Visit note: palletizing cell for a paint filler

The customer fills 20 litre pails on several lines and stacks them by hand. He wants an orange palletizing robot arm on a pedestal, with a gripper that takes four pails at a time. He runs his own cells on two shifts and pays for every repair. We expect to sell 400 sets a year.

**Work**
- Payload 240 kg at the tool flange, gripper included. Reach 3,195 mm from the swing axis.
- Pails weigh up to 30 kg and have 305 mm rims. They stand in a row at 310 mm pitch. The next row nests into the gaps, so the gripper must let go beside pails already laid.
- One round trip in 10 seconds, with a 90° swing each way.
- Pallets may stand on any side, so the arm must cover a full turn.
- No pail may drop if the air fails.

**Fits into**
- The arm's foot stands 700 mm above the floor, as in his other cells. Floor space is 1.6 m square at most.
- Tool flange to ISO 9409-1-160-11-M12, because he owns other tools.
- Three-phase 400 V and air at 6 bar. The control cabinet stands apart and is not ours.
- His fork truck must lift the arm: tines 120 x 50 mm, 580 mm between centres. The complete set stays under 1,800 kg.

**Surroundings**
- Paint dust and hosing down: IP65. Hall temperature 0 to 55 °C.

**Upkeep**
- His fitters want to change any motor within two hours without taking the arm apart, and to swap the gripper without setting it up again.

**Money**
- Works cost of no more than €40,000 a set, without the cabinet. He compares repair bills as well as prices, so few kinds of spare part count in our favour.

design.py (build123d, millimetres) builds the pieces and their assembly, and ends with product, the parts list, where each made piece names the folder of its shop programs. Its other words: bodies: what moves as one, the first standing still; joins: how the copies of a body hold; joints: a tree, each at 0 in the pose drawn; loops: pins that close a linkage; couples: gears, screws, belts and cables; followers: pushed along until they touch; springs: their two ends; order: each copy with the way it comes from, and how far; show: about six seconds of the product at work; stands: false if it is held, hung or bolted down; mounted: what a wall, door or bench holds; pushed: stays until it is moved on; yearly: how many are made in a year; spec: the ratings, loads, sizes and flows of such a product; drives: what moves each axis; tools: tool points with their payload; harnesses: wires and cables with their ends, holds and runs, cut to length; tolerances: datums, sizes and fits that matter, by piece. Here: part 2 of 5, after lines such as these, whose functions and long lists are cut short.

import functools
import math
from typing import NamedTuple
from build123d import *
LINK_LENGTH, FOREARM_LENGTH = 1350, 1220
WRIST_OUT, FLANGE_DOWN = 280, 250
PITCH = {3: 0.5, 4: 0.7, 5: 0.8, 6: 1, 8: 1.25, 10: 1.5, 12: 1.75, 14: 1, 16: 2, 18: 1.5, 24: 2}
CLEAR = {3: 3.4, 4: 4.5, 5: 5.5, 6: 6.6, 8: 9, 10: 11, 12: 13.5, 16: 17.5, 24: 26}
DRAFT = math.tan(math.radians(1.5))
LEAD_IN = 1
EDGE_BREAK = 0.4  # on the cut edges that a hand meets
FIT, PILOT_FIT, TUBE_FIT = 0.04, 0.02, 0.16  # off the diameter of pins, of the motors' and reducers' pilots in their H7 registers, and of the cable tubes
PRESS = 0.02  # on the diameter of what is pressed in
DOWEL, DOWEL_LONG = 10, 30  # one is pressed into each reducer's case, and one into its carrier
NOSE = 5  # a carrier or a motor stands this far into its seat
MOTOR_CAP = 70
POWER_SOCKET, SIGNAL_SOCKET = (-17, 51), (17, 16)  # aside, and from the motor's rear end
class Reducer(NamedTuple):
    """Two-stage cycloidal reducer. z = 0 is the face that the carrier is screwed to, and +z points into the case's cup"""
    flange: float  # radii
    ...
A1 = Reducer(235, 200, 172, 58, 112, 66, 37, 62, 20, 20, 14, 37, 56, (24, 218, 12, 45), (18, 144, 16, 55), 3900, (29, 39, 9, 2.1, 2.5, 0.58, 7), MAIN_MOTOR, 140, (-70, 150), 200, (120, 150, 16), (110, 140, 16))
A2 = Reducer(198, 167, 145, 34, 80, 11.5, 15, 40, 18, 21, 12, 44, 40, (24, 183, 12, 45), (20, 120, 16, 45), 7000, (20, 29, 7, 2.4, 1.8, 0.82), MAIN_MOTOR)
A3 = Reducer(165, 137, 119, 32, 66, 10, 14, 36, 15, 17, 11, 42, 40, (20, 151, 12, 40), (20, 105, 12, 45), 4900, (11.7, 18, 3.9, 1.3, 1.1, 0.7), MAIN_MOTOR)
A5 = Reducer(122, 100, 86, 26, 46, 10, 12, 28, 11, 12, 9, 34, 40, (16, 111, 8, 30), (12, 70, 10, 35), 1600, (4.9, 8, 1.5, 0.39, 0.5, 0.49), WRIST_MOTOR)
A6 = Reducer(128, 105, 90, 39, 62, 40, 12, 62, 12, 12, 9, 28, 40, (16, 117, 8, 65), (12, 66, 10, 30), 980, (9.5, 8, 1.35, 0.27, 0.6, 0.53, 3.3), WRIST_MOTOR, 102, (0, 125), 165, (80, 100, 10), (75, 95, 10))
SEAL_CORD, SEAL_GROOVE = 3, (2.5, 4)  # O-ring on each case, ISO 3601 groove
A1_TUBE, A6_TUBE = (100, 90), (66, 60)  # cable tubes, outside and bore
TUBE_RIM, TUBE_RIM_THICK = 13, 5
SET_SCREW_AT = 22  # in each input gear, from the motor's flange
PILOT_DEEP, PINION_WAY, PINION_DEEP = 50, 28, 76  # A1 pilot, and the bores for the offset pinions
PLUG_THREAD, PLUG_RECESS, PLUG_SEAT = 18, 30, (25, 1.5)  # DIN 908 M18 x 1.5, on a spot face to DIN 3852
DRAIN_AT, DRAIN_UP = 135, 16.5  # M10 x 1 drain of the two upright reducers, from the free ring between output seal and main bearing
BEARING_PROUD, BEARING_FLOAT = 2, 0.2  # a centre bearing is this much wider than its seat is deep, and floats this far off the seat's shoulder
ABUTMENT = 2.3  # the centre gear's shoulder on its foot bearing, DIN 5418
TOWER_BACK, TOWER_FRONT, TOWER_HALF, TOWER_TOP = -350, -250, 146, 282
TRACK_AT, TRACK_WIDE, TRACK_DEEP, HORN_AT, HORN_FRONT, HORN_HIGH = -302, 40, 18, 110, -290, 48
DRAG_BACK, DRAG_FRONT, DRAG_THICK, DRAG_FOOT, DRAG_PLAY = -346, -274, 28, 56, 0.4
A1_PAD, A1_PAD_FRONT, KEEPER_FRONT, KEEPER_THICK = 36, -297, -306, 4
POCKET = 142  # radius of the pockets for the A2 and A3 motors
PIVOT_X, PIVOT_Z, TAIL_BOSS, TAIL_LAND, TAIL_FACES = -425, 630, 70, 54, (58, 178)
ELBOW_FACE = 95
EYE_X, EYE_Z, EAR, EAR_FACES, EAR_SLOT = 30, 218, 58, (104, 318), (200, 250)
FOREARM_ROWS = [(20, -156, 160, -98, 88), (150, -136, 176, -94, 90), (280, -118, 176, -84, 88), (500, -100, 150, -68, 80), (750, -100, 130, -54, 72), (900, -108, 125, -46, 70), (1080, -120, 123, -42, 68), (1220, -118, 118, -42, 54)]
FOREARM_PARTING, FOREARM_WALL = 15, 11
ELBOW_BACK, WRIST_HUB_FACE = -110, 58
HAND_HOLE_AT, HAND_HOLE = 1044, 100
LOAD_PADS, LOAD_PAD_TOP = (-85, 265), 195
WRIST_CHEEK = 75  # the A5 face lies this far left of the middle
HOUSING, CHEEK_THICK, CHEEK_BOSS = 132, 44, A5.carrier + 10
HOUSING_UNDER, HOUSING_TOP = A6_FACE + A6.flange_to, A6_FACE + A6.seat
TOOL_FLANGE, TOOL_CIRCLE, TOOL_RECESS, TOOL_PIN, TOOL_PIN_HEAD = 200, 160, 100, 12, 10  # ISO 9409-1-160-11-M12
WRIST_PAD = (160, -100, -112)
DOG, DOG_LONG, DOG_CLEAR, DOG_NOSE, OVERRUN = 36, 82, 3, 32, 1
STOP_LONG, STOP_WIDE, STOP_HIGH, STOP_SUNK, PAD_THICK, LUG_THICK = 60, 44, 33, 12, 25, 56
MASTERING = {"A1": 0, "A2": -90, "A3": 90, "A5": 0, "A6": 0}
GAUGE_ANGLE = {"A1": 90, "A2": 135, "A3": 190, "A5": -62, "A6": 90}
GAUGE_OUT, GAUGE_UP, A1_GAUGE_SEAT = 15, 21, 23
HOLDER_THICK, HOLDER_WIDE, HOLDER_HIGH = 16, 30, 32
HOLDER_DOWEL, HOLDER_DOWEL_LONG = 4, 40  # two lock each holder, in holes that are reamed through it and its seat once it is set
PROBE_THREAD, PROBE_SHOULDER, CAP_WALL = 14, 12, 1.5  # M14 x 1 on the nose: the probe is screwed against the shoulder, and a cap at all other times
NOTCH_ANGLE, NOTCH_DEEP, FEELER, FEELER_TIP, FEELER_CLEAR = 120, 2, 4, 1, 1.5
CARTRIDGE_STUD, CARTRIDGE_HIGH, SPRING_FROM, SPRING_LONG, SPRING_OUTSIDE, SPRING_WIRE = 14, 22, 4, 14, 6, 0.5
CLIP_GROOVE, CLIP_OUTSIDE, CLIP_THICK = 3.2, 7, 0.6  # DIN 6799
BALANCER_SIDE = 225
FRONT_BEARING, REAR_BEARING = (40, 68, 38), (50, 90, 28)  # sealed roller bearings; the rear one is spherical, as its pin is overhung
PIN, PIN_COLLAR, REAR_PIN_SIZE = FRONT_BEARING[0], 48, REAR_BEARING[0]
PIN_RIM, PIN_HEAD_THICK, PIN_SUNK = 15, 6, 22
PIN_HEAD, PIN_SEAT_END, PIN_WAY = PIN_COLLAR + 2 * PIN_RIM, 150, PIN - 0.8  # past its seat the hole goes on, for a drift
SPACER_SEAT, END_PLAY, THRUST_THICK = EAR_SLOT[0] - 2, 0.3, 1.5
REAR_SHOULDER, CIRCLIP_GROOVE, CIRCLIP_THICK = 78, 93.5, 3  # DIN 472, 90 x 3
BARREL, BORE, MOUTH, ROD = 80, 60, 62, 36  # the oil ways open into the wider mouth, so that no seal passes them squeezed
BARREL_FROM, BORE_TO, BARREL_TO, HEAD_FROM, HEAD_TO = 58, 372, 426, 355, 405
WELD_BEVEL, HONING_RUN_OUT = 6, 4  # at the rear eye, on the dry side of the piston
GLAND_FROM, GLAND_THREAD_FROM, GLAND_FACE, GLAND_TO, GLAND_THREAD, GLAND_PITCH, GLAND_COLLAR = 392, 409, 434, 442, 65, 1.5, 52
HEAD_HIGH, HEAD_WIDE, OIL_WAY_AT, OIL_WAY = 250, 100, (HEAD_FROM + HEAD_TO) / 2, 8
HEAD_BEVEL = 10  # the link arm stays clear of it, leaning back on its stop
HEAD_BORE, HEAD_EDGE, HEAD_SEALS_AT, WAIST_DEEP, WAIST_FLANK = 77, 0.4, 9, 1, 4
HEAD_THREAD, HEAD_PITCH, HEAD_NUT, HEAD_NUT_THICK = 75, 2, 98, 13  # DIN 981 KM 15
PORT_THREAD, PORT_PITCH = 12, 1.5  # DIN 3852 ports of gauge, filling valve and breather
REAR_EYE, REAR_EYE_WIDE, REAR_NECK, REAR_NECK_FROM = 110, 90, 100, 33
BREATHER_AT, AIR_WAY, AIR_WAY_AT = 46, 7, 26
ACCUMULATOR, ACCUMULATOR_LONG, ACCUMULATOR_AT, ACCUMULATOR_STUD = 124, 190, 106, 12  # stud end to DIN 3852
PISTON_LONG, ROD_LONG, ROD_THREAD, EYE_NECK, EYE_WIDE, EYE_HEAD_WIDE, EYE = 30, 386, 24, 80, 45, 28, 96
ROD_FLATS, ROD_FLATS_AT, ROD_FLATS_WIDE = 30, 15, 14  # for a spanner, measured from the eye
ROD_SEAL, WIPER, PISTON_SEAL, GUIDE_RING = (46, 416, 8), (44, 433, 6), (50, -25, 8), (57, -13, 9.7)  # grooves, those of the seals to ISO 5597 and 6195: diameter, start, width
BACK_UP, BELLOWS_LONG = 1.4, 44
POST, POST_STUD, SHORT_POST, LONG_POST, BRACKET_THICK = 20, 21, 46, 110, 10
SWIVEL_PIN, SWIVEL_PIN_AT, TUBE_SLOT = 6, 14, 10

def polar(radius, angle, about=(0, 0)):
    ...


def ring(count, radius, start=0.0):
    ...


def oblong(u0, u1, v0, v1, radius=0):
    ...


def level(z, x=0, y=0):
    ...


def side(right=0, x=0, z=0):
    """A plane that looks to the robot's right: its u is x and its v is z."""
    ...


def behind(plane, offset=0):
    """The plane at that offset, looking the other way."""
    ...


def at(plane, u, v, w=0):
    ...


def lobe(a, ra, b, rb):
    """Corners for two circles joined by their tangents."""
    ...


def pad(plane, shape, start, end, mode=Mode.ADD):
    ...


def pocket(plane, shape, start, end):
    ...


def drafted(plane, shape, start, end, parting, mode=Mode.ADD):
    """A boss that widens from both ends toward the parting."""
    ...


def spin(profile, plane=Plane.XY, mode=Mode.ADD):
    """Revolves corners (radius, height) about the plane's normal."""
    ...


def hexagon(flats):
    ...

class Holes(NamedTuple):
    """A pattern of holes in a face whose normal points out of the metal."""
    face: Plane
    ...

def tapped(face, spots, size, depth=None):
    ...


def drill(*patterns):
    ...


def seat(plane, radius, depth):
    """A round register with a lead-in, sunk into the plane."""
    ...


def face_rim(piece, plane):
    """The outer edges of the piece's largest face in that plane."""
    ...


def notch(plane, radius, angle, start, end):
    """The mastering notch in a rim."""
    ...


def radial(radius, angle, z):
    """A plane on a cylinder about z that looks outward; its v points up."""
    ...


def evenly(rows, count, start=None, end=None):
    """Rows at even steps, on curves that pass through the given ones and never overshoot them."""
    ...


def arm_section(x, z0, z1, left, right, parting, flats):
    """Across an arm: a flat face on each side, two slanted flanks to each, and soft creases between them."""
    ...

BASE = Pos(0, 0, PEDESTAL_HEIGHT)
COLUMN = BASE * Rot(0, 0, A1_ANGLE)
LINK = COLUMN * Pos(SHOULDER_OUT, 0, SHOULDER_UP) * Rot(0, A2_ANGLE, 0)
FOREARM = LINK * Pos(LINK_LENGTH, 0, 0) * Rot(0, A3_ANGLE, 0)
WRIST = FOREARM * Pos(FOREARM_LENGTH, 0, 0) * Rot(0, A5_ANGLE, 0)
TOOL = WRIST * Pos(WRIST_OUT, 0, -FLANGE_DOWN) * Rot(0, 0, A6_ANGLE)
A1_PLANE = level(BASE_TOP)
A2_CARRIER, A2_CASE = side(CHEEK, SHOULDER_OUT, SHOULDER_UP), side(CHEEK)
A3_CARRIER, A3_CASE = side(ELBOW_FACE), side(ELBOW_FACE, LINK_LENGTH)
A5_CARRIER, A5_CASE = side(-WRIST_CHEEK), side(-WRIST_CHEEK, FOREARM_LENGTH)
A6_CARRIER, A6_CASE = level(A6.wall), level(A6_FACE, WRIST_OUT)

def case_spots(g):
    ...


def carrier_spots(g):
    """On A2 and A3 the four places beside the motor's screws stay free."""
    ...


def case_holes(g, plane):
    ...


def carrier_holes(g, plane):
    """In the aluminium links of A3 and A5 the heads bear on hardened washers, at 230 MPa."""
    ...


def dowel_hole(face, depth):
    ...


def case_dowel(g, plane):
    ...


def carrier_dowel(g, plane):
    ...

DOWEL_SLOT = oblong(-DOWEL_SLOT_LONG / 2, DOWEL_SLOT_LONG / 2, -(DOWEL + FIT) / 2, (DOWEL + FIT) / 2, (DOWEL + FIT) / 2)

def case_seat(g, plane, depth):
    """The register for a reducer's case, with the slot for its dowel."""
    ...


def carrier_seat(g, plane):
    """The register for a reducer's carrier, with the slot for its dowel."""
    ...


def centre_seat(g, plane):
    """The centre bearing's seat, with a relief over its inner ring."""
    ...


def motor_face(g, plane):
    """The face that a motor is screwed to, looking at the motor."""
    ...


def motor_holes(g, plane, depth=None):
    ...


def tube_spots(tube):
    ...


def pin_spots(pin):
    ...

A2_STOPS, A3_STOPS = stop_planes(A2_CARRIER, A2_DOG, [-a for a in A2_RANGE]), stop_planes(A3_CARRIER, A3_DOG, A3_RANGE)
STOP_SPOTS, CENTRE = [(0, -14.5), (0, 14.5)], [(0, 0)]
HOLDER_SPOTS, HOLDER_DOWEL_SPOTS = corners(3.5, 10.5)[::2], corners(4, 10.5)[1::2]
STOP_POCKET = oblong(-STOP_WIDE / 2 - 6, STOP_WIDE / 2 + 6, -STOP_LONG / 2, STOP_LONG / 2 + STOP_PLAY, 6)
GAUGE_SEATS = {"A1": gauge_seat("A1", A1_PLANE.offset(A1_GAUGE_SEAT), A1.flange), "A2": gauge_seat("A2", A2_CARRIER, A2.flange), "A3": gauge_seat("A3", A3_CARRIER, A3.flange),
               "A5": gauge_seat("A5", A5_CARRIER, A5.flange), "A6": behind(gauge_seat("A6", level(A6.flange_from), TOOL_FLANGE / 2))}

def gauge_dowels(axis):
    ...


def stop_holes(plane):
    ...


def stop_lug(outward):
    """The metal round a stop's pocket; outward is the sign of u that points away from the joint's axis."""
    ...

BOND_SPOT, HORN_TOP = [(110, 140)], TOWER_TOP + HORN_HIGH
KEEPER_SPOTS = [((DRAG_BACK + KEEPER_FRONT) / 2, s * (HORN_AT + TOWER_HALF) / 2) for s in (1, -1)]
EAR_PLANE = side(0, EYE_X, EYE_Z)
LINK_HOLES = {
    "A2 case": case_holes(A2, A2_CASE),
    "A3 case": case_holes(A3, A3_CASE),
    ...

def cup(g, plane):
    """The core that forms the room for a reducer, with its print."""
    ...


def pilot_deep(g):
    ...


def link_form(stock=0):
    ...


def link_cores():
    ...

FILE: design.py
def make_link_arm():
    with BuildPart() as link:
        add(link_form())
        add(link_cores(), mode=Mode.SUBTRACT)
        for g, plane in ((A2, A2_CASE), (A3, A3_CASE)):
            case_seat(g, plane, pilot_deep(g))
        pocket(EAR_PLANE, PIN_WAY / 2, 0, PIN_SEAT_END)
        pocket(EAR_PLANE, PIN / 2, PIN_SEAT_END, EAR_FACES[1])
        pocket(EAR_PLANE, PIN_COLLAR / 2, SPACER_SEAT, EAR_FACES[1])
        pocket(EAR_PLANE, PIN_HEAD / 2 + 2, EAR_FACES[1] - PIN_SUNK, EAR_FACES[1] + 5)
        drill(*LINK_HOLES.values())
        for hub in ("A2 case", "A3 case"):
            chamfer(face_rim(link, LINK_HOLES[hub].face), EDGE_BREAK)
    return link.part


FOREARM_CLAMPS = [side(ELBOW_FACE - 1, 245, 125), side(ELBOW_FACE - 5, 440, 45), side(ELBOW_FACE - 17, 930, 25),
                  side(ELBOW_FACE - 8, 500, 85), side(ELBOW_FACE - 19, 925, 74), side(ELBOW_FACE - 19, 935, -30)]  # the last three are for a second dress pack
CORE_HOLE_AT, CORE_HOLE = (300, 30), 60  # on the left side, where the core passes out to its second print
FOREARM_HOLES = {
    "carrier": carrier_holes(A3, A3_CARRIER),
    "motor": motor_holes(A3, A3_CARRIER),
    "case": case_holes(A5, A5_CASE),
    "front stop": stop_holes(A3_STOPS[0]),
    "rear stop": stop_holes(A3_STOPS[1]),
    "gauge": tapped(GAUGE_SEATS["A3"], HOLDER_SPOTS, 4),
    "gauge dowels": gauge_dowels("A3"),
    "plugs": Holes(side(WRIST_HUB_FACE - 20, FOREARM_LENGTH), [polar(72, angle) for angle in (70, 235, 335)], PLUG_THREAD, WRIST_HUB_FACE - 20 + WRIST_CHEEK - A5.cup, "tapped through", PLUG_SEAT),
    "load": tapped(level(LOAD_PAD_TOP), [(x, y - FOREARM_PARTING) for x in LOAD_PADS for y in (-35, 35)], 12, 18),
    **{f"clamp {k}": tapped(face, CENTRE, 10, POST_STUD + 2 if k == 1 else 14) for k, face in enumerate(FOREARM_CLAMPS, 1)},
    "clamping": Holes(side(FOREARM_PARTING + 55), [(LOAD_PADS[0] - 22, LOAD_PAD_TOP - 30), (LOAD_PADS[1] + 22, LOAD_PAD_TOP - 14)], 8, 110),  # for the mill's table
}


def forearm_beam(wall=0, start=None, end=None):
    return loft([arm_section(x, z0 + wall, z1 - wall, left + wall, right - wall, FOREARM_PARTING, ((0.62, 0.62), (0.6, 0.6))) for x, z0, z1, left, right in evenly(FOREARM_ROWS, 13, start, end)])


def forearm_bosses(stock=0, mode=Mode.ADD):
    face, mouth = ELBOW_FACE + stock, A5.flange_to - WRIST_CHEEK - stock
    spin([(0, ELBOW_BACK), (A3.flange - 2, ELBOW_BACK, 12), (A3.flange + 3, FOREARM_PARTING), (A3.flange - stock * DRAFT, face), (0, face)], side(), mode)
    spin([(0, mouth), (A5.flange - stock * DRAFT, mouth), (A5.flange + 2, FOREARM_PARTING), (A5.flange, WRIST_HUB_FACE, 26), (0, WRIST_HUB_FACE)], side(0, FOREARM_LENGTH), mode)
    for stop, outward in zip(A3_STOPS, (1, -1)):
        drafted(stop, stop_lug(outward), -LUG_THICK, stock, -LUG_THICK, mode)
    for clamp in FOREARM_CLAMPS:
        spin([(0, -34), (24, -34), (15, 0, 3), (0, 0)], clamp, mode)
    for x in LOAD_PADS:
        pad(Plane.XY, oblong(x - 32, x + 32, -FOREARM_PARTING - 55, 55 - FOREARM_PARTING, 14), 110 if x < 0 else LOAD_PAD_TOP - 42, LOAD_PAD_TOP, mode)


@functools.cache
def forearm_form(stock=0):
    with BuildPart() as form:
        forearm_beam()
        forearm_bosses(stock)
        for u, v in FOREARM_HOLES["plugs"].spots:
            spin([(0, 0), (PLUG_RECESS / 2, 0), (PLUG_RECESS / 2 + 2, 24), (0, 24)], at(FOREARM_HOLES["plugs"].face, u, v), Mode.SUBTRACT)
    return form.part


@functools.cache
def forearm_cores(stock=0):
    with BuildPart() as cores:
        forearm_beam(FOREARM_WALL, 60, FOREARM_LENGTH - 40)
        forearm_bosses(mode=Mode.SUBTRACT)
        pad(side(0, HAND_HOLE_AT), HAND_HOLE / 2, 30, 120)
        pad(side(0, *CORE_HOLE_AT), CORE_HOLE / 2, -130, -30)
        cup(A5, A5_CASE)
        spin([(0, -A3.wall - 6), (A3.bore + 4 - stock, -A3.wall - 6), (A3.bore + 4 - stock, stock), (POCKET - 11, stock), (POCKET - 11, 4), (POCKET - 1, 4), (POCKET + 4, 180), (0, 180)], motor_face(A3, A3_CARRIER))
    return cores.part


def make_forearm():
    with BuildPart() as forearm:
        add(forearm_form())
        add(forearm_cores(), mode=Mode.SUBTRACT)
        carrier_seat(A3, A3_CARRIER)
        seat(motor_face(A3, A3_CARRIER), A3.motor.pilot / 2, NOSE)
        case_seat(A5, A5_CASE, pilot_deep(A5))
        for stop in A3_STOPS:
            pocket(stop, STOP_POCKET, -STOP_SUNK, 0)
        drill(*FOREARM_HOLES.values())
        chamfer(face_rim(forearm, A3_CARRIER).filter_by(lambda edge: (edge.center() - A3_CARRIER.origin).length > A3.flange + 1), EDGE_BREAK)  # the stops' lugs
        chamfer(face_rim(forearm, A3_CARRIER).filter_by(GeomType.CIRCLE).group_by(SortBy.RADIUS)[-1], EDGE_BREAK)
        chamfer(face_rim(forearm, FOREARM_HOLES["case"].face), EDGE_BREAK)
    return forearm.part


WRIST_PAD_FACE = side(-WRIST_PAD[1], WRIST_PAD[0], WRIST_PAD[2])
WRIST_BRACKET_SPOTS, WRIST_CLAMP_AT = [(8, -10), (-10, 10)], (-75, 85)
A6_MOTOR_PAD = [(-66, -66, 18), (66, -66, 18), (66, 66, 18), (-102, 66, 12), (-102, 28, 8), (-66, 28, 8)]  # with a tongue for the vise
SWING_HOLES = {
    "carrier": carrier_holes(A5, A5_CARRIER),
    "A5 motor": motor_holes(A5, A5_CARRIER),
    "case": case_holes(A6, A6_CASE),
    "A6 motor": motor_holes(A6, A6_CASE),
    "tube": tapped(level(HOUSING_TOP - 12, WRIST_OUT), tube_spots(A6_TUBE), 5),
    "gauge": tapped(GAUGE_SEATS["A5"], HOLDER_SPOTS, 4),
    "gauge dowels": gauge_dowels("A5"),
    "plugs": Holes(level(HOUSING_TOP - 4, WRIST_OUT), [polar(78, -25), polar(78, 160)], PLUG_THREAD, A6.seat - 4 - A6.cup, "tapped through", PLUG_SEAT),
    "bracket": tapped(WRIST_PAD_FACE, WRIST_BRACKET_SPOTS, 8),
}


@functools.cache
def swing_casting(stock=0):
    top = HOUSING_TOP - 4
    with BuildPart() as casting:
        pad(A5_CARRIER, lobe((0, 0), A5.flange - 4, (185, -106), 48), -4 - CHEEK_THICK, -4)  # cheek
        pocket(A5_CARRIER, A5.carrier + 16, -5 - CHEEK_THICK, 4 - A5.wall)
        pocket(A5_CARRIER, lobe((156, -84), 26, (178, -108), 26), -5 - CHEEK_THICK, 2 - A5.wall)  # cored out over the web
        pad(A5_CARRIER, oblong(-30, 30, 100, A5.flange, 4), 6 - A5.wall, -6)  # pad for a dress pack
        pad(A5_CARRIER, CHEEK_BOSS, -A5.wall - stock, stock)
        pad(GAUGE_SEATS["A5"], oblong(-10, 10, -17, 17, 3), -10, stock)
        spin([(0, HOUSING_UNDER - stock), (HOUSING, HOUSING_UNDER - stock), (HOUSING, top, 12), (0, top)], level(0, WRIST_OUT))
        pad(Plane.XY, [(132, -45, 12), (200, -45), (200, 100), (132, 100, 6)], HOUSING_UNDER + 4, top - 2)  # web between cheek and housing
        pad(motor_face(A6, A6_CASE), [(-72, -80, 26), (72, -80, 26), (72, 88, 26), (-106, 88, 26), (-106, 24, 10), (-72, 24, 10)], -34, -7)
        pad(motor_face(A6, A6_CASE), PINION_WAY + 12, -PINION_DEEP - 12, -10)
        pad(motor_face(A6, A6_CASE), A6_MOTOR_PAD, -10, stock)
        pad(WRIST_PAD_FACE, oblong(-24, 40, -24, 24, 8), -60, 0)
        pocket(A6_CASE, A6.body - stock, 0, A6.cup)
        pocket(motor_face(A6, A6_CASE), PINION_WAY - 2 - stock, stock - PINION_DEEP, 10)
        pocket(A6_CASE, A6_TUBE[0] / 2 - stock, 0, A6.seat + 10)
        pocket(A5_CARRIER, A5.bore + 4 - stock, -50, 10)
    return casting.part


def make_swing_frame():
    with BuildPart() as swing:
        add(swing_casting())
        carrier_seat(A5, A5_CARRIER)
        case_seat(A6, A6_CASE, A6.cup - A6.flange_to)
        for g, plane in ((A5, A5_CARRIER), (A6, A6_CASE)):
            seat(motor_face(g, plane), g.motor.pilot / 2, NOSE)
        pocket(level(HOUSING_TOP, WRIST_OUT), A6_TUBE[0] / 2 + TUBE_RIM + 0.5, -12, 0)
        for step in centre_seat(A6, A6_CASE):
            seat(*step)
        drill(*SWING_HOLES.values())
        chamfer(face_rim(swing, level(HOUSING_UNDER)), EDGE_BREAK)
    return swing.part


# ---------------------------------------------------------------- Reducers: bought units, whose teeth are drawn clear of each other

def journal(g):
    return round(min(0.36 * g.cranks, 0.52 * (g.cranks - g.bore)))


def throw(g):
    return round(g.carrier / g.pins / 2, 1)


def bearing_seats(g):
    return g.carrier - g.bearing / 2, g.carrier + 7


NOTCH_AT = {g: GAUGE_ANGLE[axis] + turn * MASTERING[axis] for axis, g, turn in (("A1", A1, -1), ("A2", A2, 1), ("A3", A3, -1), ("A5", A5, -1))}
A6_GAUGE_HOLES = Holes(GAUGE_SEATS["A6"], HOLDER_SPOTS, 4, 11)


def drain(g):
    return radial((g.flange if g.flange_from < DRAIN_UP else g.body) - 1, DRAIN_AT, DRAIN_UP)


def make_reducer_case(g):
    _, discs, second, gears = g.levels
    room, pilot, groove, end = bearing_seats(g)[1], g.body - PILOT_FIT / 2, g.flange_to + 4, gears - 4
    with BuildPart() as case:
        spin([(room, g.nose), (g.body, g.nose), (g.body, g.flange_from), (g.flange, g.flange_from, 4 if g is A6 else 1), (g.flange, g.flange_to - 1), (g.flange - 1, g.flange_to), (pilot, g.flange_to),
              (pilot, groove), (g.body - SEAL_GROOVE[0], groove), (g.body - SEAL_GROOVE[0], groove + SEAL_GROOVE[1]), (pilot, groove + SEAL_GROOVE[1]), (pilot, end - LEAD_IN), (pilot - LEAD_IN, end),
              (room, end), (room, second), (g.carrier, second), (g.carrier, discs), (room, discs)])
        with BuildSketch(level(discs + 1)):  # ring of pins
            with PolarLocations(g.carrier, g.pins, 180 / g.pins):
                Circle(g.carrier / g.pins)
        extrude(amount=second - discs - 2)
        drill(Holes(level(g.flange_to), case_spots(g), CLEAR[g.case_screws[2]], g.flange_to - g.flange_from), dowel_hole(case_dowel(g, Plane.XY), g.flange_to - g.flange_from))
        if g is A6:
            pad(drain(g), 9.5, g.body - g.flange, 1)
            drill(A6_GAUGE_HOLES, gauge_dowels("A6"))
        else:
            notch(Plane.XY, g.flange, NOTCH_AT[g], g.flange_from, g.flange_to)
        if g.wheel:
            drill(Holes(drain(g).offset(1), CENTRE, 10, 12, sink=(15, 1)), Holes(drain(g), CENTRE, 6, math.hypot(drain(g).origin.X, drain(g).origin.Y) - room + 1))
    return case.part


def carrier_taps(g):
    return Holes(behind(Plane.XY, -NOSE), carrier_spots(g), g.carrier_screws[2], g.carrier_screws[2] + 13)


def foot_bearing_seat(g):
    return level(g.levels[3] - 2 - g.foot_bearing[2])


def make_reducer_carrier(g):
    first, discs, second, gears = g.levels
    race, pilot = bearing_seats(g)[0], g.carrier - PILOT_FIT / 2
    with BuildPart() as carrier:
        spin([(g.bore, -NOSE), (pilot - LEAD_IN, -NOSE), (pilot, LEAD_IN - NOSE), (pilot, first), (race, first), (race, discs), (g.bore, discs)])
        with BuildSketch(level(discs)):  # posts
            with PolarLocations(g.cranks, 3, 60):
                Circle(journal(g))
        extrude(amount=second - discs)
        spin(oblong(g.bore, race, second, gears - 2))
        spin(oblong(race, race + 4, second + g.bearing, gears - 2))  # the shoulder that preloads both main bearings
        if g.wheel:  # the foot bearing's seat, with a relief under its inner ring
            _, outside, width = g.foot_bearing
            for less, more in ((0, 0), (3, 1.5)):
                pocket(foot_bearing_seat(g), outside / 2 - less, -more, width)
        drill(Holes(level(gears), ring(3, g.cranks), 2 * journal(g), gears - discs + g.bearing / 2), carrier_taps(g), dowel_hole(behind(carrier_dowel(g, Plane.XY)), DOWEL_LONG / 2))
    return carrier.part


def make_cycloid_disc(g):
    lobes, e = g.pins - 1, throw(g)
    mean = g.carrier - g.carrier / g.pins - 2 * e - 0.3
    with BuildPart() as disc:
        with BuildSketch():
            with BuildLine():
                for k in range(2 * lobes):
                    ThreePointArc(polar(mean, 180 * k / lobes), polar(mean + e * (-1) ** k, 180 * (k + 0.5) / lobes), polar(mean, 180 * (k + 1) / lobes))
            make_face()
            Circle(g.bore + e + 1, mode=Mode.SUBTRACT)
            with PolarLocations(g.cranks, 3):
                Circle(journal(g), mode=Mode.SUBTRACT)
            with PolarLocations(g.cranks, 3, 60):
                Circle(journal(g) + e + 1, mode=Mode.SUBTRACT)
        extrude(amount=g.disc)
    return disc.part


def disc_places(g):
    return [Pos(way * throw(g), 0, g.levels[1] + 2 + k * (g.disc + 1)) for k, way in enumerate((1, -1))]


def make_crank(g):
    """With its two tapered roller bearings, two needle cages and spur gear."""
    _, discs, second, gears = g.levels
    with BuildPart() as crank:
        pad(Plane.XY, 0.6 * journal(g), discs, gears)
        pad(Plane.XY, journal(g) - FIT / 2, discs - g.bearing / 2, discs)
        for place in disc_places(g):
            pad(Plane(place), journal(g) - FIT / 2, 0, g.disc)
        pad(Plane.XY, journal(g) - FIT / 2, second, second + g.bearing)
        pad(Plane.XY, g.cranks - g.sun - 0.3, gears, gears + g.gear)
    return crank.part


def make_ring_bearing(inner, outer, width):
    step = (outer - inner) / 3
    with BuildPart() as bearing:
        spin(oblong(inner, outer, 0, width))
        for z in (0, width - 1.5):
            spin(oblong(inner + step, outer - step, z, z + 1.5), mode=Mode.SUBTRACT)
    return bearing.part


def make_bearing_ring(bore, outside, width, outer):
    """One ring of a bearing; the rolling elements are drawn as a band on the inner ring."""
    step, clear = (outside - bore) / 8, 0.02 * outer
    land, track, back = bore / 2 + 1.5 * step + clear, bore / 2 + 3 * step + clear, outside / 2 if outer else bore / 2
    with BuildPart() as bearing:
        spin([(back, 0, 0.6), (land, 0), (land, 0.2 * width), (track, 0.3 * width), (track, 0.7 * width), (land, 0.8 * width), (land, width), (back, width, 0.6)])
    return bearing.part


def make_main_bearing(g):
    return make_ring_bearing(bearing_seats(g)[0] + FIT / 2, bearing_seats(g)[1], g.bearing)


def make_lip_seal(inner, outer):
    lip = inner - (outer - inner) / 8  # as it is before the shaft spreads it
    with BuildPart() as seal:
        spin([(inner + 1, 0), (outer, 0), (outer, 8), (outer - 1.5, 8), (outer - 1.5, 2), (inner + 2.5, 2), (inner + 2.5, 7), (inner + 1, 7), (lip, 6), (lip, 5)])
    return seal.part


def input_hub(g):
    return g.motor.shaft / 2 + 8


def set_screw_seat(g):
    return behind(at(Plane.YZ, 0, SET_SCREW_AT, -input_hub(g)))


def make_input_gear(g):
    """In its motor's frame."""
    m, gears = g.motor, g.levels[3]
    with BuildPart() as gear:
        pad(Plane.XY, input_hub(g), 8, m.shaft_length + 8)
        if g.wheel:
            pad(Plane.XY, math.hypot(*g.motor_at) - g.wheel - 0.3, g.seat - gears - g.gear - 23, g.seat - gears - g.gear - 3)
        else:
            pad(Plane.XY, g.sun, m.shaft_length, g.wall + gears + g.gear)
        pocket(Plane.XY, m.shaft / 2 + 0.01, 0, m.shaft_length + 1)
        pocket(Plane.XY, oblong(0, m.shaft / 2 + 3.3, -m.key / 2 - 0.01, m.key / 2 + 0.01), 0, m.shaft_length + 1)  # keyway, DIN 6885
        drill(Holes(set_screw_seat(g), CENTRE, 6, 10))
    return gear.part


def make_foot_bearing(g):
    bore, outside, width = g.foot_bearing
    return make_ring_bearing(bore / 2, outside / 2, width)


def centre_bearing_at(g):
    return g.cup - BEARING_PROUD - BEARING_FLOAT


def make_centre_gear(g, tube):
    bore, stub, hub, shoulder = tube[0] / 2 + 1, (g.foot_bearing[0] - FIT) / 2, (g.centre_bearing[0] + PRESS) / 2, centre_bearing_at(g)
    foot, top, end = foot_bearing_seat(g).origin.Z, g.levels[3] + g.gear + 3, shoulder + g.centre_bearing[2]
    collar = foot + g.foot_bearing[2]
    with BuildPart() as gear:
        spin([(bore, foot), (stub - LEAD_IN, foot), (stub, foot + LEAD_IN), (stub, collar), (stub + ABUTMENT, collar), (stub + ABUTMENT, collar + 1), (g.sun, collar + 1), (g.sun, top),
              (g.wheel, top), (g.wheel, top + 20), (g.wheel - 14, top + 20),
              (g.wheel - 18, top + 9), (hub + 8, top + 9), (hub + 3, shoulder), (hub, shoulder), (hub, end - LEAD_IN), (hub - LEAD_IN, end), (bore, end)])
    return gear.part


def make_o_ring(bore):
    with BuildPart() as o_ring:
        Torus((bore + SEAL_CORD) / 2, SEAL_CORD / 2)
    return o_ring.part

def tube_profile(tube, length):
    bore, outside, rim = tube[1] / 2, (tube[0] - TUBE_FIT) / 2, tube[0] / 2 + TUBE_RIM
    return [(outside - LEAD_IN, -length), (outside, LEAD_IN - length), (outside, 0), (rim, 0), (rim, TUBE_RIM_THICK)], [(bore + 1.5, -length), (bore, 1.5 - length), (bore, TUBE_RIM_THICK - 1.5), (bore + 1.5, TUBE_RIM_THICK)]


def tube_holes(tube):
    return Holes(level(TUBE_RIM_THICK), tube_spots(tube), CLEAR[5], TUBE_RIM_THICK)


def turned(outside, inside=()):
    """Revolves a turned piece from its outside and its bore, both listed from the lower end up."""
    return spin([*outside, *(inside[::-1] or [(0, outside[-1][1]), (0, outside[0][1])])])


A1_TUBE_PROFILE, A6_TUBE_PROFILE = tube_profile(A1_TUBE, A1.seat + 28), tube_profile(A6_TUBE, A6.seat + 7)  # the first reaches through the base's ceiling, and keeps the harness off its cast edge
TUBE_SLOT_FACE, TUBE_SLOT_WIDE = radial(A6_TUBE[0] / 2, 0, A6_TUBE_PROFILE[0][0][1]), SWIVEL_PIN + 2


def make_cable_tube(tube, profile):
    with BuildPart() as cable_tube:
        turned(*profile)
        drill(tube_holes(tube))
        if tube is A6_TUBE:  # a slot holds the rotary joint's stator by its pin
            pocket(TUBE_SLOT_FACE, oblong(-TUBE_SLOT_WIDE / 2, TUBE_SLOT_WIDE / 2, -TUBE_SLOT, TUBE_SLOT, TUBE_SLOT_WIDE / 2), -6, 1)
    return cable_tube.part


FLANGE_PROFILE = ([(TOOL_FLANGE / 2 - 1, 0), (TOOL_FLANGE / 2, 1), (TOOL_FLANGE / 2, A6.wall - 1), (TOOL_FLANGE / 2 - 1, A6.wall)],
                  [(TOOL_RECESS / 2 + 1, 0), (TOOL_RECESS / 2, 1), (TOOL_RECESS / 2, 8), (A6_TUBE[0] / 2 + 2, 8), (A6_TUBE[0] / 2 + 2, A6.wall - NOSE), (A6.carrier, A6.wall - NOSE), (A6.carrier, A6.wall - 1), (A6.carrier + 1, A6.wall)])
TOOL_SPOTS, TOOL_PIN_SPOT = ring(12, TOOL_CIRCLE / 2)[1:], [(TOOL_CIRCLE / 2, 0)]
FLANGE_HOLES = {"carrier": carrier_holes(A6, A6_CARRIER), "tool": Holes(behind(Plane.XY), TOOL_SPOTS, 12, A6.wall - NOSE, "tapped through"), "pin": Holes(behind(Plane.XY), TOOL_PIN_SPOT, TOOL_PIN, A6.wall - NOSE, "reamed")}


def make_tool_flange():
    with BuildPart() as flange:
        turned(*FLANGE_PROFILE)
        drill(*FLANGE_HOLES.values())
        pocket(carrier_dowel(A6, A6_CARRIER), DOWEL_SLOT, NOSE - A6.wall, 0)
        notch(Plane.XY, TOOL_FLANGE / 2, GAUGE_ANGLE["A6"] - MASTERING["A6"], 0, A6.wall)
    return flange.part


# ---------------------------------------------------------------- Motors: bought units

def motor_journal(m):
    return 2.5 * math.ceil(m.shaft / 5)


def motor_outline(m):
    """A square whose corners are fluted for the screws."""
    half, flute = m.square / 2, m.circle / math.sqrt(8) - m.screw - 1
    quarter = [(half, flute, 4), (flute, flute, m.screw), (flute, half, 4)]
    return [(u * a - v * b, u * b + v * a, r) for a, b in ((1, 0), (0, 1), (-1, 0), (0, -1)) for u, v, r in quarter]


def motor_bearing_places(m):
    return [Pos(0, 0, -22), Pos(0, 0, MOTOR_CAP - m.length + 2)]


def make_motor_housing(m):
    back = MOTOR_CAP - m.length
    with BuildPart() as housing:
        pad(Plane.XY, motor_outline(m), back, -m.flange)
        pad(Plane.XY, oblong(-m.square / 2, m.square / 2, -m.square / 2, m.square / 2, 16), -m.flange, 0)
        spin([(0, 0), ((m.pilot - PILOT_FIT) / 2, 0), ((m.pilot - PILOT_FIT) / 2, 3), (m.pilot / 2 - LEAD_IN, 4), (0, 4)])
        pocket(Plane.XY, motor_journal(m) + 0.5, back, 4)
        pocket(Plane.XY, 2 * motor_journal(m) + 1, back + 2, -6)
        pocket(Plane.XY, 0.38 * m.square, back + 18, -22)
        drill(Holes(Plane.XY, ring(4, m.circle / 2, 45), CLEAR[m.screw], m.flange))
    return housing.part


def make_motor_stator(m):
    back = MOTOR_CAP - m.length
    with BuildPart() as stator:
        spin(oblong(m.gap / 2 + 0.5, 0.38 * m.square, back + 38, -42))
        spin(oblong(m.gap / 2 + 2, 0.38 * m.square - 3, back + 21, -25, 4))  # winding
    return stator.part


def make_motor_rotor(m):
    back, seat_radius = MOTOR_CAP - m.length, motor_journal(m) - FIT / 2
    with BuildPart() as rotor:
        turned([(8, 6 - m.length), (8, back - 40), (seat_radius, back - 40), (seat_radius, back + 18.1), (seat_radius + 4, back + 18.1), (seat_radius + 4, back + 38), (m.gap / 2 - 0.5, back + 38), (m.gap / 2 - 0.5, -42),
                (seat_radius + 4, -42), (seat_radius + 4, -22.1), (seat_radius, -22.1), (seat_radius, 6), (m.shaft / 2, 6), (m.shaft / 2, m.shaft_length - LEAD_IN), (m.shaft / 2 - LEAD_IN, m.shaft_length)])
        pad(Plane.XY, oblong(0, m.shaft / 2 + 3, -m.key / 2, m.key / 2), 12, m.shaft_length - 4)  # key, DIN 6885
    return rotor.part


def make_motor_brake(m):
    with BuildPart() as brake:
        spin(oblong(motor_journal(m) + 0.5, 0.33 * m.square, -38, 0))
        spin(oblong(0.26 * m.square, 0.34 * m.square, -12, -7), mode=Mode.SUBTRACT)
    return brake.part


def make_resolver():
    with BuildPart() as resolver:
        spin(oblong(8.5, 26, 0, 22, 2))
    return resolver.part


def make_motor_cap(m):
    with BuildPart() as cap:
        pad(Plane.XY, motor_outline(m), -MOTOR_CAP, 0)
        chamfer(cap.edges().group_by(Axis.Z)[0], 3)
        chamfer(cap.edges().group_by(Axis.Z)[-1], 1)
        pocket(Plane.XY, 0.37 * m.square, 4 - MOTOR_CAP, 0)
        spin([(0, 0), (15, 0), (14, 14, 3), (0, 14)], behind(Plane.XY, -MOTOR_CAP))  # cap over the shaft's end
    return cap.part


def make_motor_socket(size, up, out):
    """An angled socket that swivels: its mouth looks along +x."""
    half = max(size / 2, 13)
    with BuildPart() as socket:
        pad(Plane.XY, oblong(-half, half, -half, half, 3), 0, 3)
        pad(Plane.XY, size / 2 - 1, 3, up)
        pad(at(Plane.YZ, 0, up), size / 2, -half, out)
    return socket.part


def socket_places(m, swivel):
    return [Plane((x, m.square / 2, back - m.length), x_dir=(1, 0, 0), z_dir=(0, 1, 0)).location * Rot(0, 0, swivel) for x, back in (POWER_SOCKET, SIGNAL_SOCKET)]


class Drive(NamedTuple):
    gear: Reducer
    on: str
    moves: str
    carrier: Location
    case: Location
    motor: Location
    swivel: float


def _motor(frame, g, plane, turn=0):
    return frame * behind(motor_face(g, plane)).location * Rot(0, 0, turn)


DRIVES = {
    "A1": Drive(A1, "base", "column", BASE * A1_PLANE.location, COLUMN * A1_PLANE.location, _motor(COLUMN, A1, A1_PLANE), 180),
    "A2": Drive(A2, "column", "link arm", COLUMN * A2_CARRIER.location, LINK * A2_CASE.location, _motor(COLUMN, A2, A2_CARRIER), 180),
    "A3": Drive(A3, "link arm", "forearm", FOREARM * A3_CARRIER.location, LINK * A3_CASE.location, _motor(FOREARM, A3, A3_CARRIER, -90), 180),
    "A5": Drive(A5, "forearm", "wrist", WRIST * A5_CARRIER.location, FOREARM * A5_CASE.location, _motor(WRIST, A5, A5_CARRIER), 0),
    "A6": Drive(A6, "wrist", "tool", TOOL * A6_CARRIER.location, WRIST * A6_CASE.location, _motor(WRIST, A6, A6_CASE, 90), -90),
}


# ---------------------------------------------------------------- Counterbalance

def stud(size, length):
    """A threaded end below z = 0, with its chamfer and relief."""
    r, p = size / 2, PITCH[size]
    return [(r - 0.7 * p, -length), (r, 0.7 * p - length), (r, -2 * p), (r - 0.75 * p, -2 * p), (r - 0.75 * p, 0)]


def groove(radius, floor, start, width):
    return [(radius, start), (floor / 2, start), (floor / 2, start + width), (radius, start + width)]


def rod_eye_shape(stock=0):
    return [(EYE / 2, EYE / 2, EYE / 2), (-EYE / 2, EYE / 2, EYE / 2), (-EYE / 2, -20, 46), (-EYE_WIDE / 2, -58, 30), (-EYE_WIDE / 2, -EYE_NECK - stock), (EYE_WIDE / 2, -EYE_NECK - stock), (EYE_WIDE / 2, -58, 30), (EYE / 2, -20, 46)]


REAR_EYE_SHAPE = [(s * x, z, r) for s in (1, -1) for x, z, r in ((REAR_EYE / 2, -REAR_EYE / 2, REAR_EYE / 2), (REAR_EYE / 2, 16, 50), (REAR_NECK / 2, REAR_NECK_FROM, 10), (REAR_NECK / 2, BARREL_FROM, 0))[::s]]
REAR_MOUTH, REAR_SEAT_DEEP = behind(side(-REAR_EYE_WIDE / 2)), (REAR_EYE_WIDE + REAR_BEARING[2]) / 2
# The room behind the piston breathes up to 65 l/min, through a filter under the eye's neck
BREATHER_PORT = Holes(at(Plane.YZ, 0, BREATHER_AT, REAR_NECK / 2), CENTRE, PORT_THREAD, 12, "tapped", (19, 1.5), PORT_PITCH)
AIR_WAYS = [Holes(level(BARREL_FROM), [(AIR_WAY_AT, 0)], AIR_WAY, BARREL_FROM - BREATHER_AT + AIR_WAY / 2 + 0.5), Holes(BREATHER_PORT.face, CENTRE, AIR_WAY - 0.5, REAR_NECK / 2 - AIR_WAY_AT)]
GLAND_CORE, HEAD_SEAT = (GLAND_THREAD - GLAND_PITCH) / 2, (HEAD_BORE - FIT) / 2
WAIST = [(HEAD_SEAT - deep, OIL_WAY_AT + s * (OIL_WAY / 2 + flank)) for s in (-1, 1) for deep, flank in ((WAIST_DEEP, 0), (0, WAIST_FLANK))[::s]]
BARREL_PROFILE = ([(BARREL / 2 - WELD_BEVEL, BARREL_FROM), (BARREL / 2, BARREL_FROM + WELD_BEVEL), (BARREL / 2, HEAD_FROM), (HEAD_SEAT, HEAD_FROM), *WAIST, (HEAD_SEAT, HEAD_TO - 7),
                   *groove(HEAD_THREAD / 2, HEAD_THREAD - 1.5 * HEAD_PITCH, HEAD_TO - 2 * HEAD_PITCH, 2 * HEAD_PITCH), (HEAD_THREAD / 2, BARREL_TO - 1.4), (HEAD_THREAD / 2 - 1.4, BARREL_TO)],
                  [(BORE / 2 + 0.5, BARREL_FROM), (BORE / 2 + 0.5, BARREL_FROM + HONING_RUN_OUT - 1), (BORE / 2, BARREL_FROM + HONING_RUN_OUT), (BORE / 2, BORE_TO), (MOUTH / 2, BORE_TO + 4),
                   (MOUTH / 2, GLAND_THREAD_FROM - 7), (GLAND_CORE, GLAND_THREAD_FROM - 4), (GLAND_THREAD / 2, GLAND_THREAD_FROM - 4), (GLAND_THREAD / 2, BARREL_TO)])
HEAD_GROOVE = (HEAD_BORE + 2 * SEAL_GROOVE[0], SEAL_GROOVE[1] + BACK_UP)  # diameter and width, ISO 3601
HEAD_GROOVES = [behind(level(OIL_WAY_AT - HEAD_SEALS_AT)), level(OIL_WAY_AT + HEAD_SEALS_AT)]  # each looks away from the oil
GLAND_SEAL = (MOUTH - 2 * SEAL_GROOVE[0], GLAND_FROM + 3, SEAL_GROOVE[1] + BACK_UP)
GLAND_PROFILE = ([(MOUTH / 2 - 1, GLAND_FROM), (MOUTH / 2 - 0.03, GLAND_FROM + 1), *groove(MOUTH / 2 - 0.03, *GLAND_SEAL), (MOUTH / 2 - 0.03, GLAND_THREAD_FROM), (GLAND_THREAD / 2 - 1, GLAND_THREAD_FROM), (GLAND_THREAD / 2, GLAND_THREAD_FROM + 1),
                  (GLAND_THREAD / 2, BARREL_TO - 3), (GLAND_THREAD / 2 - 1.2, BARREL_TO - 3), (GLAND_THREAD / 2 - 1.2, BARREL_TO), (BARREL / 2 - 1, BARREL_TO), (BARREL / 2 - 1, GLAND_FACE - 1), (BARREL / 2 - 2, GLAND_FACE),
                  (GLAND_COLLAR / 2, GLAND_FACE), (GLAND_COLLAR / 2, GLAND_TO - 1), (GLAND_COLLAR / 2 - 1, GLAND_TO)],
                 [(ROD / 2 + 1, GLAND_FROM), (ROD / 2, GLAND_FROM + 1), *groove(ROD / 2, *ROD_SEAL), *groove(ROD / 2, *WIPER)[:3], (ROD / 2 + 2, sum(WIPER[1:])), (ROD / 2 + 2, GLAND_TO - 1), (ROD / 2 + 3, GLAND_TO)])
ROD_STUD, ROD_NECK = 28, ROD_THREAD - 1.5 * PITCH[ROD_THREAD]
PISTON_MOUTH, PISTON_RIM = ROD_NECK / 2 + SEAL_GROOVE[0], BORE / 2 - 0.2  # an O-ring on the rod's neck seals the piston's thread; only the guide ring touches the barrel
ROD_PROFILE = [*stud(ROD_THREAD, ROD_STUD), (ROD / 2 - 1, 0), (ROD / 2 - 0.03, 3), (ROD / 2 - 0.03, ROD_LONG - 3), (ROD / 2 - 1, ROD_LONG), *[(r, ROD_LONG - z) for r, z in stud(ROD_THREAD, ROD_STUD)[::-1]]]
ROD_FLAT_FACES = [radial(ROD_FLATS / 2, angle, ROD_LONG - ROD_FLATS_AT) for angle in (0, 180)]
PISTON_PROFILE = ([(PISTON_RIM - 0.8, -PISTON_LONG), (PISTON_RIM, 0.8 - PISTON_LONG), *groove(PISTON_RIM, *PISTON_SEAL), *groove(PISTON_RIM, *GUIDE_RING), (PISTON_RIM, -0.8), (PISTON_RIM - 0.8, 0)],
                  [(ROD_THREAD / 2, -PISTON_LONG), (ROD_THREAD / 2, -SEAL_GROOVE[1]), (PISTON_MOUTH, -SEAL_GROOVE[1]), (PISTON_MOUTH, -0.8), (PISTON_MOUTH + 0.5, 0)])
PISTON_HOLES = Holes(behind(Plane.XY, -PISTON_LONG), ring(2, 18.5), 6, 6, "flat")  # for a pin spanner
ROD_EYE_HOLE = tapped(behind(Plane.XY, -EYE_NECK), CENTRE, ROD_THREAD, ROD_STUD + 3)
GLAND_HOLES = Holes(level(GLAND_FACE), ring(2, 33), 6, 5, "flat")  # for a pin spanner
BARREL_HOLE = Holes(at(Plane.YZ, 0, OIL_WAY_AT, HEAD_BORE / 2), CENTRE, OIL_WAY - 1, HEAD_BORE)
HEAD_SIDE, PORT_SPOTS = side(HEAD_WIDE / 2, 0, OIL_WAY_AT), [(-84, 0), (64, 0)]
HEAD_ENDS = [at(Plane.YZ, 0, OIL_WAY_AT, HEAD_HIGH / 2), behind(at(Plane.YZ, 0, OIL_WAY_AT, -HEAD_HIGH / 2))]
HEAD_HOLES = {
    "lower way": Holes(HEAD_ENDS[0], CENTRE, OIL_WAY, (HEAD_HIGH - HEAD_BORE) / 2 + 1), "upper way": Holes(HEAD_ENDS[1], CENTRE, OIL_WAY, (HEAD_HIGH - HEAD_BORE) / 2 + 1),
    "side ways": Holes(HEAD_SIDE, PORT_SPOTS, 5, HEAD_WIDE / 2 - 1),
    "bursting disc": Holes(HEAD_ENDS[0], CENTRE, PLUG_THREAD, 16, "tapped", PLUG_SEAT), "bleed plug": Holes(HEAD_ENDS[1], CENTRE, PLUG_THREAD, 16, "tapped", PLUG_SEAT),
    "ports": Holes(HEAD_SIDE, PORT_SPOTS, PORT_THREAD, 17, "tapped", PLUG_SEAT, PORT_PITCH),
    "accumulators": tapped(behind(Plane.XY, HEAD_FROM), ring(2, ACCUMULATOR_AT), PLUG_THREAD, ACCUMULATOR_STUD + 3),  # they open into the end ports
}


def make_rear_eye():
    with BuildPart() as eye:
        pad(side(), REAR_EYE_SHAPE, -REAR_EYE_WIDE / 2, REAR_EYE_WIDE / 2)
        seat(REAR_MOUTH, (REAR_BEARING[1] - PRESS) / 2, REAR_SEAT_DEEP)
        pocket(REAR_MOUTH, REAR_SHOULDER / 2, -REAR_EYE_WIDE, 0)
        pocket(side(-REAR_BEARING[2] / 2), CIRCLIP_GROOVE / 2, -CIRCLIP_THICK - 0.15, 0)
        drill(BREATHER_PORT, *AIR_WAYS)
    return eye.part


def make_rod_eye():
    with BuildPart() as eye:
        pad(side(), rod_eye_shape(), -EYE_WIDE / 2, EYE_WIDE / 2)
        for start in (EYE_HEAD_WIDE / 2, -EYE_WIDE / 2):  # the head lies between the bearing's snap rings
            pocket(side(start), oblong(-EYE, EYE, -EYE / 2 + 4, EYE), 0, (EYE_WIDE - EYE_HEAD_WIDE) / 2)
        seat(side(EYE_HEAD_WIDE / 2), (FRONT_BEARING[1] - PRESS) / 2, EYE_HEAD_WIDE)
        drill(ROD_EYE_HOLE)
    return eye.part


SNAP_RING = (FRONT_BEARING[1] - 2, FRONT_BEARING[1] + 7, 2)
SNAP_RINGS_AT = (-EYE_HEAD_WIDE / 2 - SNAP_RING[2] - 0.1, EYE_HEAD_WIDE / 2 + 0.1)


def make_front_outer_ring():
    with BuildPart() as bearing:
        add(make_bearing_ring(*FRONT_BEARING, True))
        for start in SNAP_RINGS_AT:
            spin(oblong(SNAP_RING[0] / 2, SNAP_RING[1] / 2, start, start + SNAP_RING[2]), level(FRONT_BEARING[2] / 2), Mode.SUBTRACT)
    return bearing.part


def make_u_cup(bore, outside, high):
    """Open toward +z, with its lips as they are before the groove squeezes them."""
    inner, outer = bore / 2, outside / 2
    with BuildPart() as seal:
        spin([(inner + 0.1, 0), (outer - 0.1, 0), (outer + 0.4, high - 1), (outer - 0.8, high), ((inner + outer) / 2, high / 2), (inner + 0.8, high), (inner - 0.4, high - 1)])
    return seal.part


def make_breather():
    """The air passes a sintered cup, under a hood that is open toward the hexagon."""
    with BuildPart() as breather:
        spin([(0, -8), (PORT_THREAD / 2, -8), (PORT_THREAD / 2, 0), (8, 0), (8, 22), (10, 22), (10, 8), (11, 8), (11, 24, 1.5), (0, 24)])
        pad(Plane.XY, hexagon(16), 0, 6)
        pocket(Plane.XY, AIR_WAY / 2, -8, 20)
        drill(Holes(at(Plane.YZ, 0, 15, 9), CENTRE, AIR_WAY - 1, 18))  # the cup's pores
    return breather.part


def make_barrel():
    with BuildPart() as barrel:
        turned(*BARREL_PROFILE)
        drill(BARREL_HOLE)
    return barrel.part


def make_manifold():
    with BuildPart() as manifold:
        pad(Plane.YZ, oblong(-HEAD_WIDE / 2, HEAD_WIDE / 2, HEAD_FROM, HEAD_TO, 3), -HEAD_HIGH / 2, HEAD_HIGH / 2)
        for end in (HEAD_HIGH / 2, -HEAD_HIGH / 2):
            pocket(side(), [(end - HEAD_BEVEL, HEAD_TO), (end, HEAD_TO - HEAD_BEVEL), (end + HEAD_BEVEL, HEAD_TO)], -HEAD_WIDE / 2, HEAD_WIDE / 2)
        seat(level(HEAD_TO), HEAD_BORE / 2, HEAD_TO - HEAD_FROM)
        spin([(0, HEAD_FROM), (HEAD_BORE / 2 + HEAD_EDGE, HEAD_FROM), (HEAD_BORE / 2, HEAD_FROM + HEAD_EDGE), (0, HEAD_FROM + HEAD_EDGE)], mode=Mode.SUBTRACT)
        for plane in HEAD_GROOVES:
            pocket(plane, HEAD_GROOVE[0] / 2, 0, HEAD_GROOVE[1])
        drill(*HEAD_HOLES.values())
    return manifold.part


def make_manifold_nut():
    with BuildPart() as nut:
        turned([(HEAD_NUT / 2 - 4, 0), (HEAD_NUT / 2, 2.3), (HEAD_NUT / 2, HEAD_NUT_THICK - 0.5), (HEAD_NUT / 2 - 0.5, HEAD_NUT_THICK)], [(HEAD_THREAD / 2, 0), (HEAD_THREAD / 2, HEAD_NUT_THICK)])
        for angle in range(45, 360, 90):  # for a hook spanner
            pocket(radial(HEAD_NUT / 2, angle, 0), oblong(-4, 4, 0, HEAD_NUT_THICK), -3.5, 0)
    return nut.part


def make_bursting_disc():
    with BuildPart() as plug:
        add(make_oil_plug())
        for start, end in ((-12, -8), (-7.5, 0)):  # before and behind the disc
            pocket(Plane.XY, 3, start, end)
    return plug.part


def make_gland():
    with BuildPart() as gland:
        turned(*GLAND_PROFILE)
        drill(GLAND_HOLES)
    return gland.part


def make_piston_rod():
    with BuildPart() as rod:
        turned(ROD_PROFILE)
        for flat in ROD_FLAT_FACES:
            pocket(flat, oblong(-ROD / 2, ROD / 2, -ROD_FLATS_WIDE / 2, ROD_FLATS_WIDE / 2), 0, ROD)
    return rod.part


def make_piston():
    with BuildPart() as piston:
        turned(*PISTON_PROFILE)
        drill(PISTON_HOLES)
    return piston.part


def make_bellows():
    """From the gland's collar to the rod's end; its ten folds open to 350."""
    folds = [(36 if k % 2 else 20, GLAND_TO - GLAND_FACE + 2 + 1.35 * k) for k in range(21)]
    cuff, neck = GLAND_COLLAR / 2 - 0.2, ROD / 2 - 0.2
    with BuildPart() as bellows:
        turned([(cuff + 3, 0), (cuff + 3, folds[0][1] - 0.4), *[(r + 1, z) for r, z in folds], (neck + 3, BELLOWS_LONG)],
               [(cuff, 0), (cuff, folds[0][1] - 1.4), (19, folds[0][1] - 1.4), *[(19 if r < 30 else r - 5, z) for r, z in folds], (neck, BELLOWS_LONG - 6), (neck, BELLOWS_LONG)])
    return bellows.part


def make_accumulator():
    r, top = ACCUMULATOR / 2, ACCUMULATOR_LONG
    with BuildPart() as accumulator:
        spin([(0, -ACCUMULATOR_STUD), (PLUG_THREAD / 2, -ACCUMULATOR_STUD), (PLUG_THREAD / 2, 0), (18, 0), (18, 20), (r, 34, 52), (r, top / 2), (r + 1, top / 2 + 3), (r, top / 2 + 6), (r, top - 28, 52), (16, top - 14), (16, top, 3), (11, top), (11, top + 22, 3), (0, top + 22)])
        pad(Plane.XY, hexagon(41), 0, 16)
        spin([(0, -ACCUMULATOR_STUD), (4, -ACCUMULATOR_STUD), (4, 24), (r - 6, 40, 48), (r - 6, top - 33, 48), (0, top - 18)], mode=Mode.SUBTRACT)
    return accumulator.part


def make_pressure_gauge():
    with BuildPart() as gauge:
        spin([(0, -12), (PORT_THREAD / 2, -12), (PORT_THREAD / 2, 10), (34, 10, 4), (34, 40, 1), (30, 40), (30, 36), (0, 36)])
        pad(Plane.XY, hexagon(17), 0, 10)
    return gauge.part


def make_filling_valve():
    with BuildPart() as valve:
        spin([(0, -12), (PORT_THREAD / 2, -12), (PORT_THREAD / 2, 8), (13, 8), (13, 30, 3), (0, 30)])
        pad(Plane.XY, hexagon(19), 0, 8)
    return valve.part


def pin_profile(*steps):
    """From the tip to the head; each step is a diameter, and the length from its start to the head."""
    profile, head = [], steps[-1][0] / 2 + PIN_RIM
    for (size, length), end in zip(steps, [*(length for _, length in steps[1:]), 0]):
        r = (size - FIT) / 2
        profile += [(r - 1, -length), (r, 1 - length), (r, -end - 3), (r - 0.5, -end - 3), (r - 0.5, -end)]
    return [*profile, (head, 0), (head, PIN_HEAD_THICK - 1), (head - 1, PIN_HEAD_THICK)]


REAR_SPACER = (REAR_PIN_SIZE + 0.1, 58, BALANCER_SIDE - REAR_BEARING[2] / 2 - TAIL_FACES[1])
FRONT_SPACER = (PIN + 0.1, PIN_COLLAR - 0.3, BALANCER_SIDE - FRONT_BEARING[2] / 2 - SPACER_SEAT)
THRUST_WASHER = (REAR_SPACER[1] + 0.5, REAR_EYE - 4, THRUST_THICK)  # it keeps the cylinder from rolling on its spherical bearing
REAR_STACK = BALANCER_SIDE + REAR_BEARING[2] / 2 + REAR_SPACER[2] - TAIL_FACES[0]
REAR_PIN_LONG, FRONT_PIN_LONG = REAR_STACK + END_PLAY, EAR_FACES[1] - PIN_SUNK - PIN_SEAT_END - 2
REAR_PIN_STEPS, FRONT_PIN_STEPS = [(REAR_PIN_SIZE, REAR_PIN_LONG)], [(PIN, FRONT_PIN_LONG), (PIN_COLLAR, EAR_FACES[1] - PIN_SUNK - BALANCER_SIDE - FRONT_BEARING[2] / 2 - END_PLAY)]
REAR_HEAD_HOLES, PIN_HEAD_HOLES = (Holes(level(PIN_HEAD_THICK), pin_spots(pin), CLEAR[6], PIN_HEAD_THICK) for pin in (REAR_PIN_SIZE, PIN_COLLAR))
PIN_END_HOLES = tapped(behind(Plane.XY, -REAR_PIN_LONG), ring(2, 10), 6)


def make_rear_pin():
    with BuildPart() as pin:
        turned(pin_profile(*REAR_PIN_STEPS))
        drill(REAR_HEAD_HOLES, PIN_END_HOLES)
    return pin.part


def make_front_pin():
    with BuildPart() as pin:
        turned(pin_profile(*FRONT_PIN_STEPS))
        drill(PIN_HEAD_HOLES)
    return pin.part


def spacer_profile(bore, outside, long):
    return [[(r + way, 0), (r, 0.5), (r, long - 0.5), (r + way, long)] for r, way in ((outside / 2, -0.5), (bore / 2, 0.5))]


def make_spacer(bore, outside, long):
    with BuildPart() as spacer:
        turned(*spacer_profile(bore, outside, long))
    return spacer.part


def make_retaining_plate():
    with BuildPart() as plate:
        pad(Plane.XY, REAR_PIN_SIZE / 2 + PIN_RIM, 0, PIN_HEAD_THICK)
        drill(Holes(level(PIN_HEAD_THICK), PIN_END_HOLES.spots, CLEAR[6], PIN_HEAD_THICK))
    return plate.part


# ---------------------------------------------------------------- Stops, gauges and cable holders

DOG_PROFILE = [(DOG / 2 - 1, 0), (DOG / 2 + PRESS, 2), (DOG / 2 + PRESS, DOG_LONG - 1), (DOG / 2 - 1, DOG_LONG)]
STOP_HOLES = Holes(level(STOP_HIGH), STOP_SPOTS, CLEAR[16], STOP_HIGH + STOP_SUNK, sink=(25, 20))
BUFFER_FACE, BUFFER_SHAPE = side(-STOP_LONG / 2 - PAD_THICK), oblong(-STOP_WIDE / 2, STOP_WIDE / 2, DOG_CLEAR, STOP_HIGH, 3)
A1_BUFFER_SHAPE = oblong(DRAG_BACK + 2, A1_PAD_FRONT, TOWER_TOP + 6, HORN_TOP - 2, 3)
DRAG_HEAD, DRAG_SOLE = oblong(DRAG_BACK - TRACK_AT, DRAG_FRONT - TRACK_AT, -DRAG_THICK / 2, DRAG_THICK / 2, 3), oblong((DRAG_PLAY - TRACK_WIDE) / 2, (TRACK_WIDE - DRAG_PLAY) / 2, -DRAG_FOOT / 2, DRAG_FOOT / 2, 8)
DRAG_NECK, DRAG_TOP = 2, HORN_HIGH - DRAG_PLAY
KEEPER_HOLES = Holes(level(KEEPER_THICK), KEEPER_SPOTS, CLEAR[8], KEEPER_THICK)
CARTRIDGE_PROFILE = ([*stud(10, CARTRIDGE_STUD), (9, 0), (9, PROBE_SHOULDER), *[(r, PROBE_SHOULDER - z) for r, z in stud(PROBE_THREAD, CARTRIDGE_HIGH - PROBE_SHOULDER)[::-1]]],
                     [(FEELER / 2 + 0.05, -CARTRIDGE_STUD), (FEELER / 2 + 0.05, SPRING_FROM), (4, SPRING_FROM), (4, CARTRIDGE_HIGH)])
CARTRIDGE_HOLE = Holes(at(Plane.YZ, 0, 6, 9), CENTRE, 3, 2.5, "flat")  # for a hook spanner
FEELER_END, CLIPS_AT = FEELER_CLEAR - GAUGE_OUT - HOLDER_THICK / 2, (-CARTRIDGE_STUD - CLIP_THICK, SPRING_FROM + SPRING_LONG)
FEELER_STROKE = FEELER_CLEAR + NOTCH_DEEP - FEELER_TIP / 2 / math.tan(math.radians(NOTCH_ANGLE / 2))
FEELER_PROFILE = [(FEELER_TIP / 2, FEELER_END), (FEELER / 2, FEELER_END + (FEELER - FEELER_TIP) / 2), *[corner for z in CLIPS_AT for corner in groove(FEELER / 2, CLIP_GROOVE, z - 0.05, CLIP_THICK + 0.1)],
                  (FEELER / 2, CARTRIDGE_HIGH - 0.5), (FEELER / 2 - 0.5, CARTRIDGE_HIGH)]
HOLDER_HOLES = {"cartridge": Holes(at(Plane.YZ, 0, GAUGE_UP, HOLDER_THICK / 2), CENTRE, 10, HOLDER_THICK, "tapped through"), "screws": Holes(level(HOLDER_HIGH), HOLDER_SPOTS, CLEAR[4], HOLDER_HIGH),
                "dowels": Holes(level(HOLDER_HIGH), HOLDER_DOWEL_SPOTS, HOLDER_DOWEL, HOLDER_HIGH, "reamed")}
POST_CROSS_HOLE = Holes(at(Plane.YZ, 0, 16, POST / 2), CENTRE, 6, POST)  # for a tommy bar


def make_stop_dog():
    with BuildPart() as dog:
        turned(DOG_PROFILE)
    return dog.part


def make_stop_block():
    with BuildPart() as block:
        pad(Plane.XY, oblong(-STOP_WIDE / 2, STOP_WIDE / 2, -STOP_LONG / 2, STOP_LONG / 2), -STOP_SUNK, STOP_HIGH)
        drill(STOP_HOLES)
    return block.part


def make_stop_buffer():
    with BuildPart() as buffer:
        pad(BUFFER_FACE, BUFFER_SHAPE, 0, PAD_THICK)
    return buffer.part


def make_a1_buffer():
    with BuildPart() as buffer:
        pad(side(), A1_BUFFER_SHAPE, -A1_PAD / 2, A1_PAD / 2)
    return buffer.part


def make_drag_stop():
    with BuildPart() as stop:
        pad(Plane.XY, DRAG_SOLE, -TRACK_DEEP, DRAG_NECK)
        pad(Plane.XY, DRAG_HEAD, DRAG_NECK, DRAG_TOP)
    return stop.part
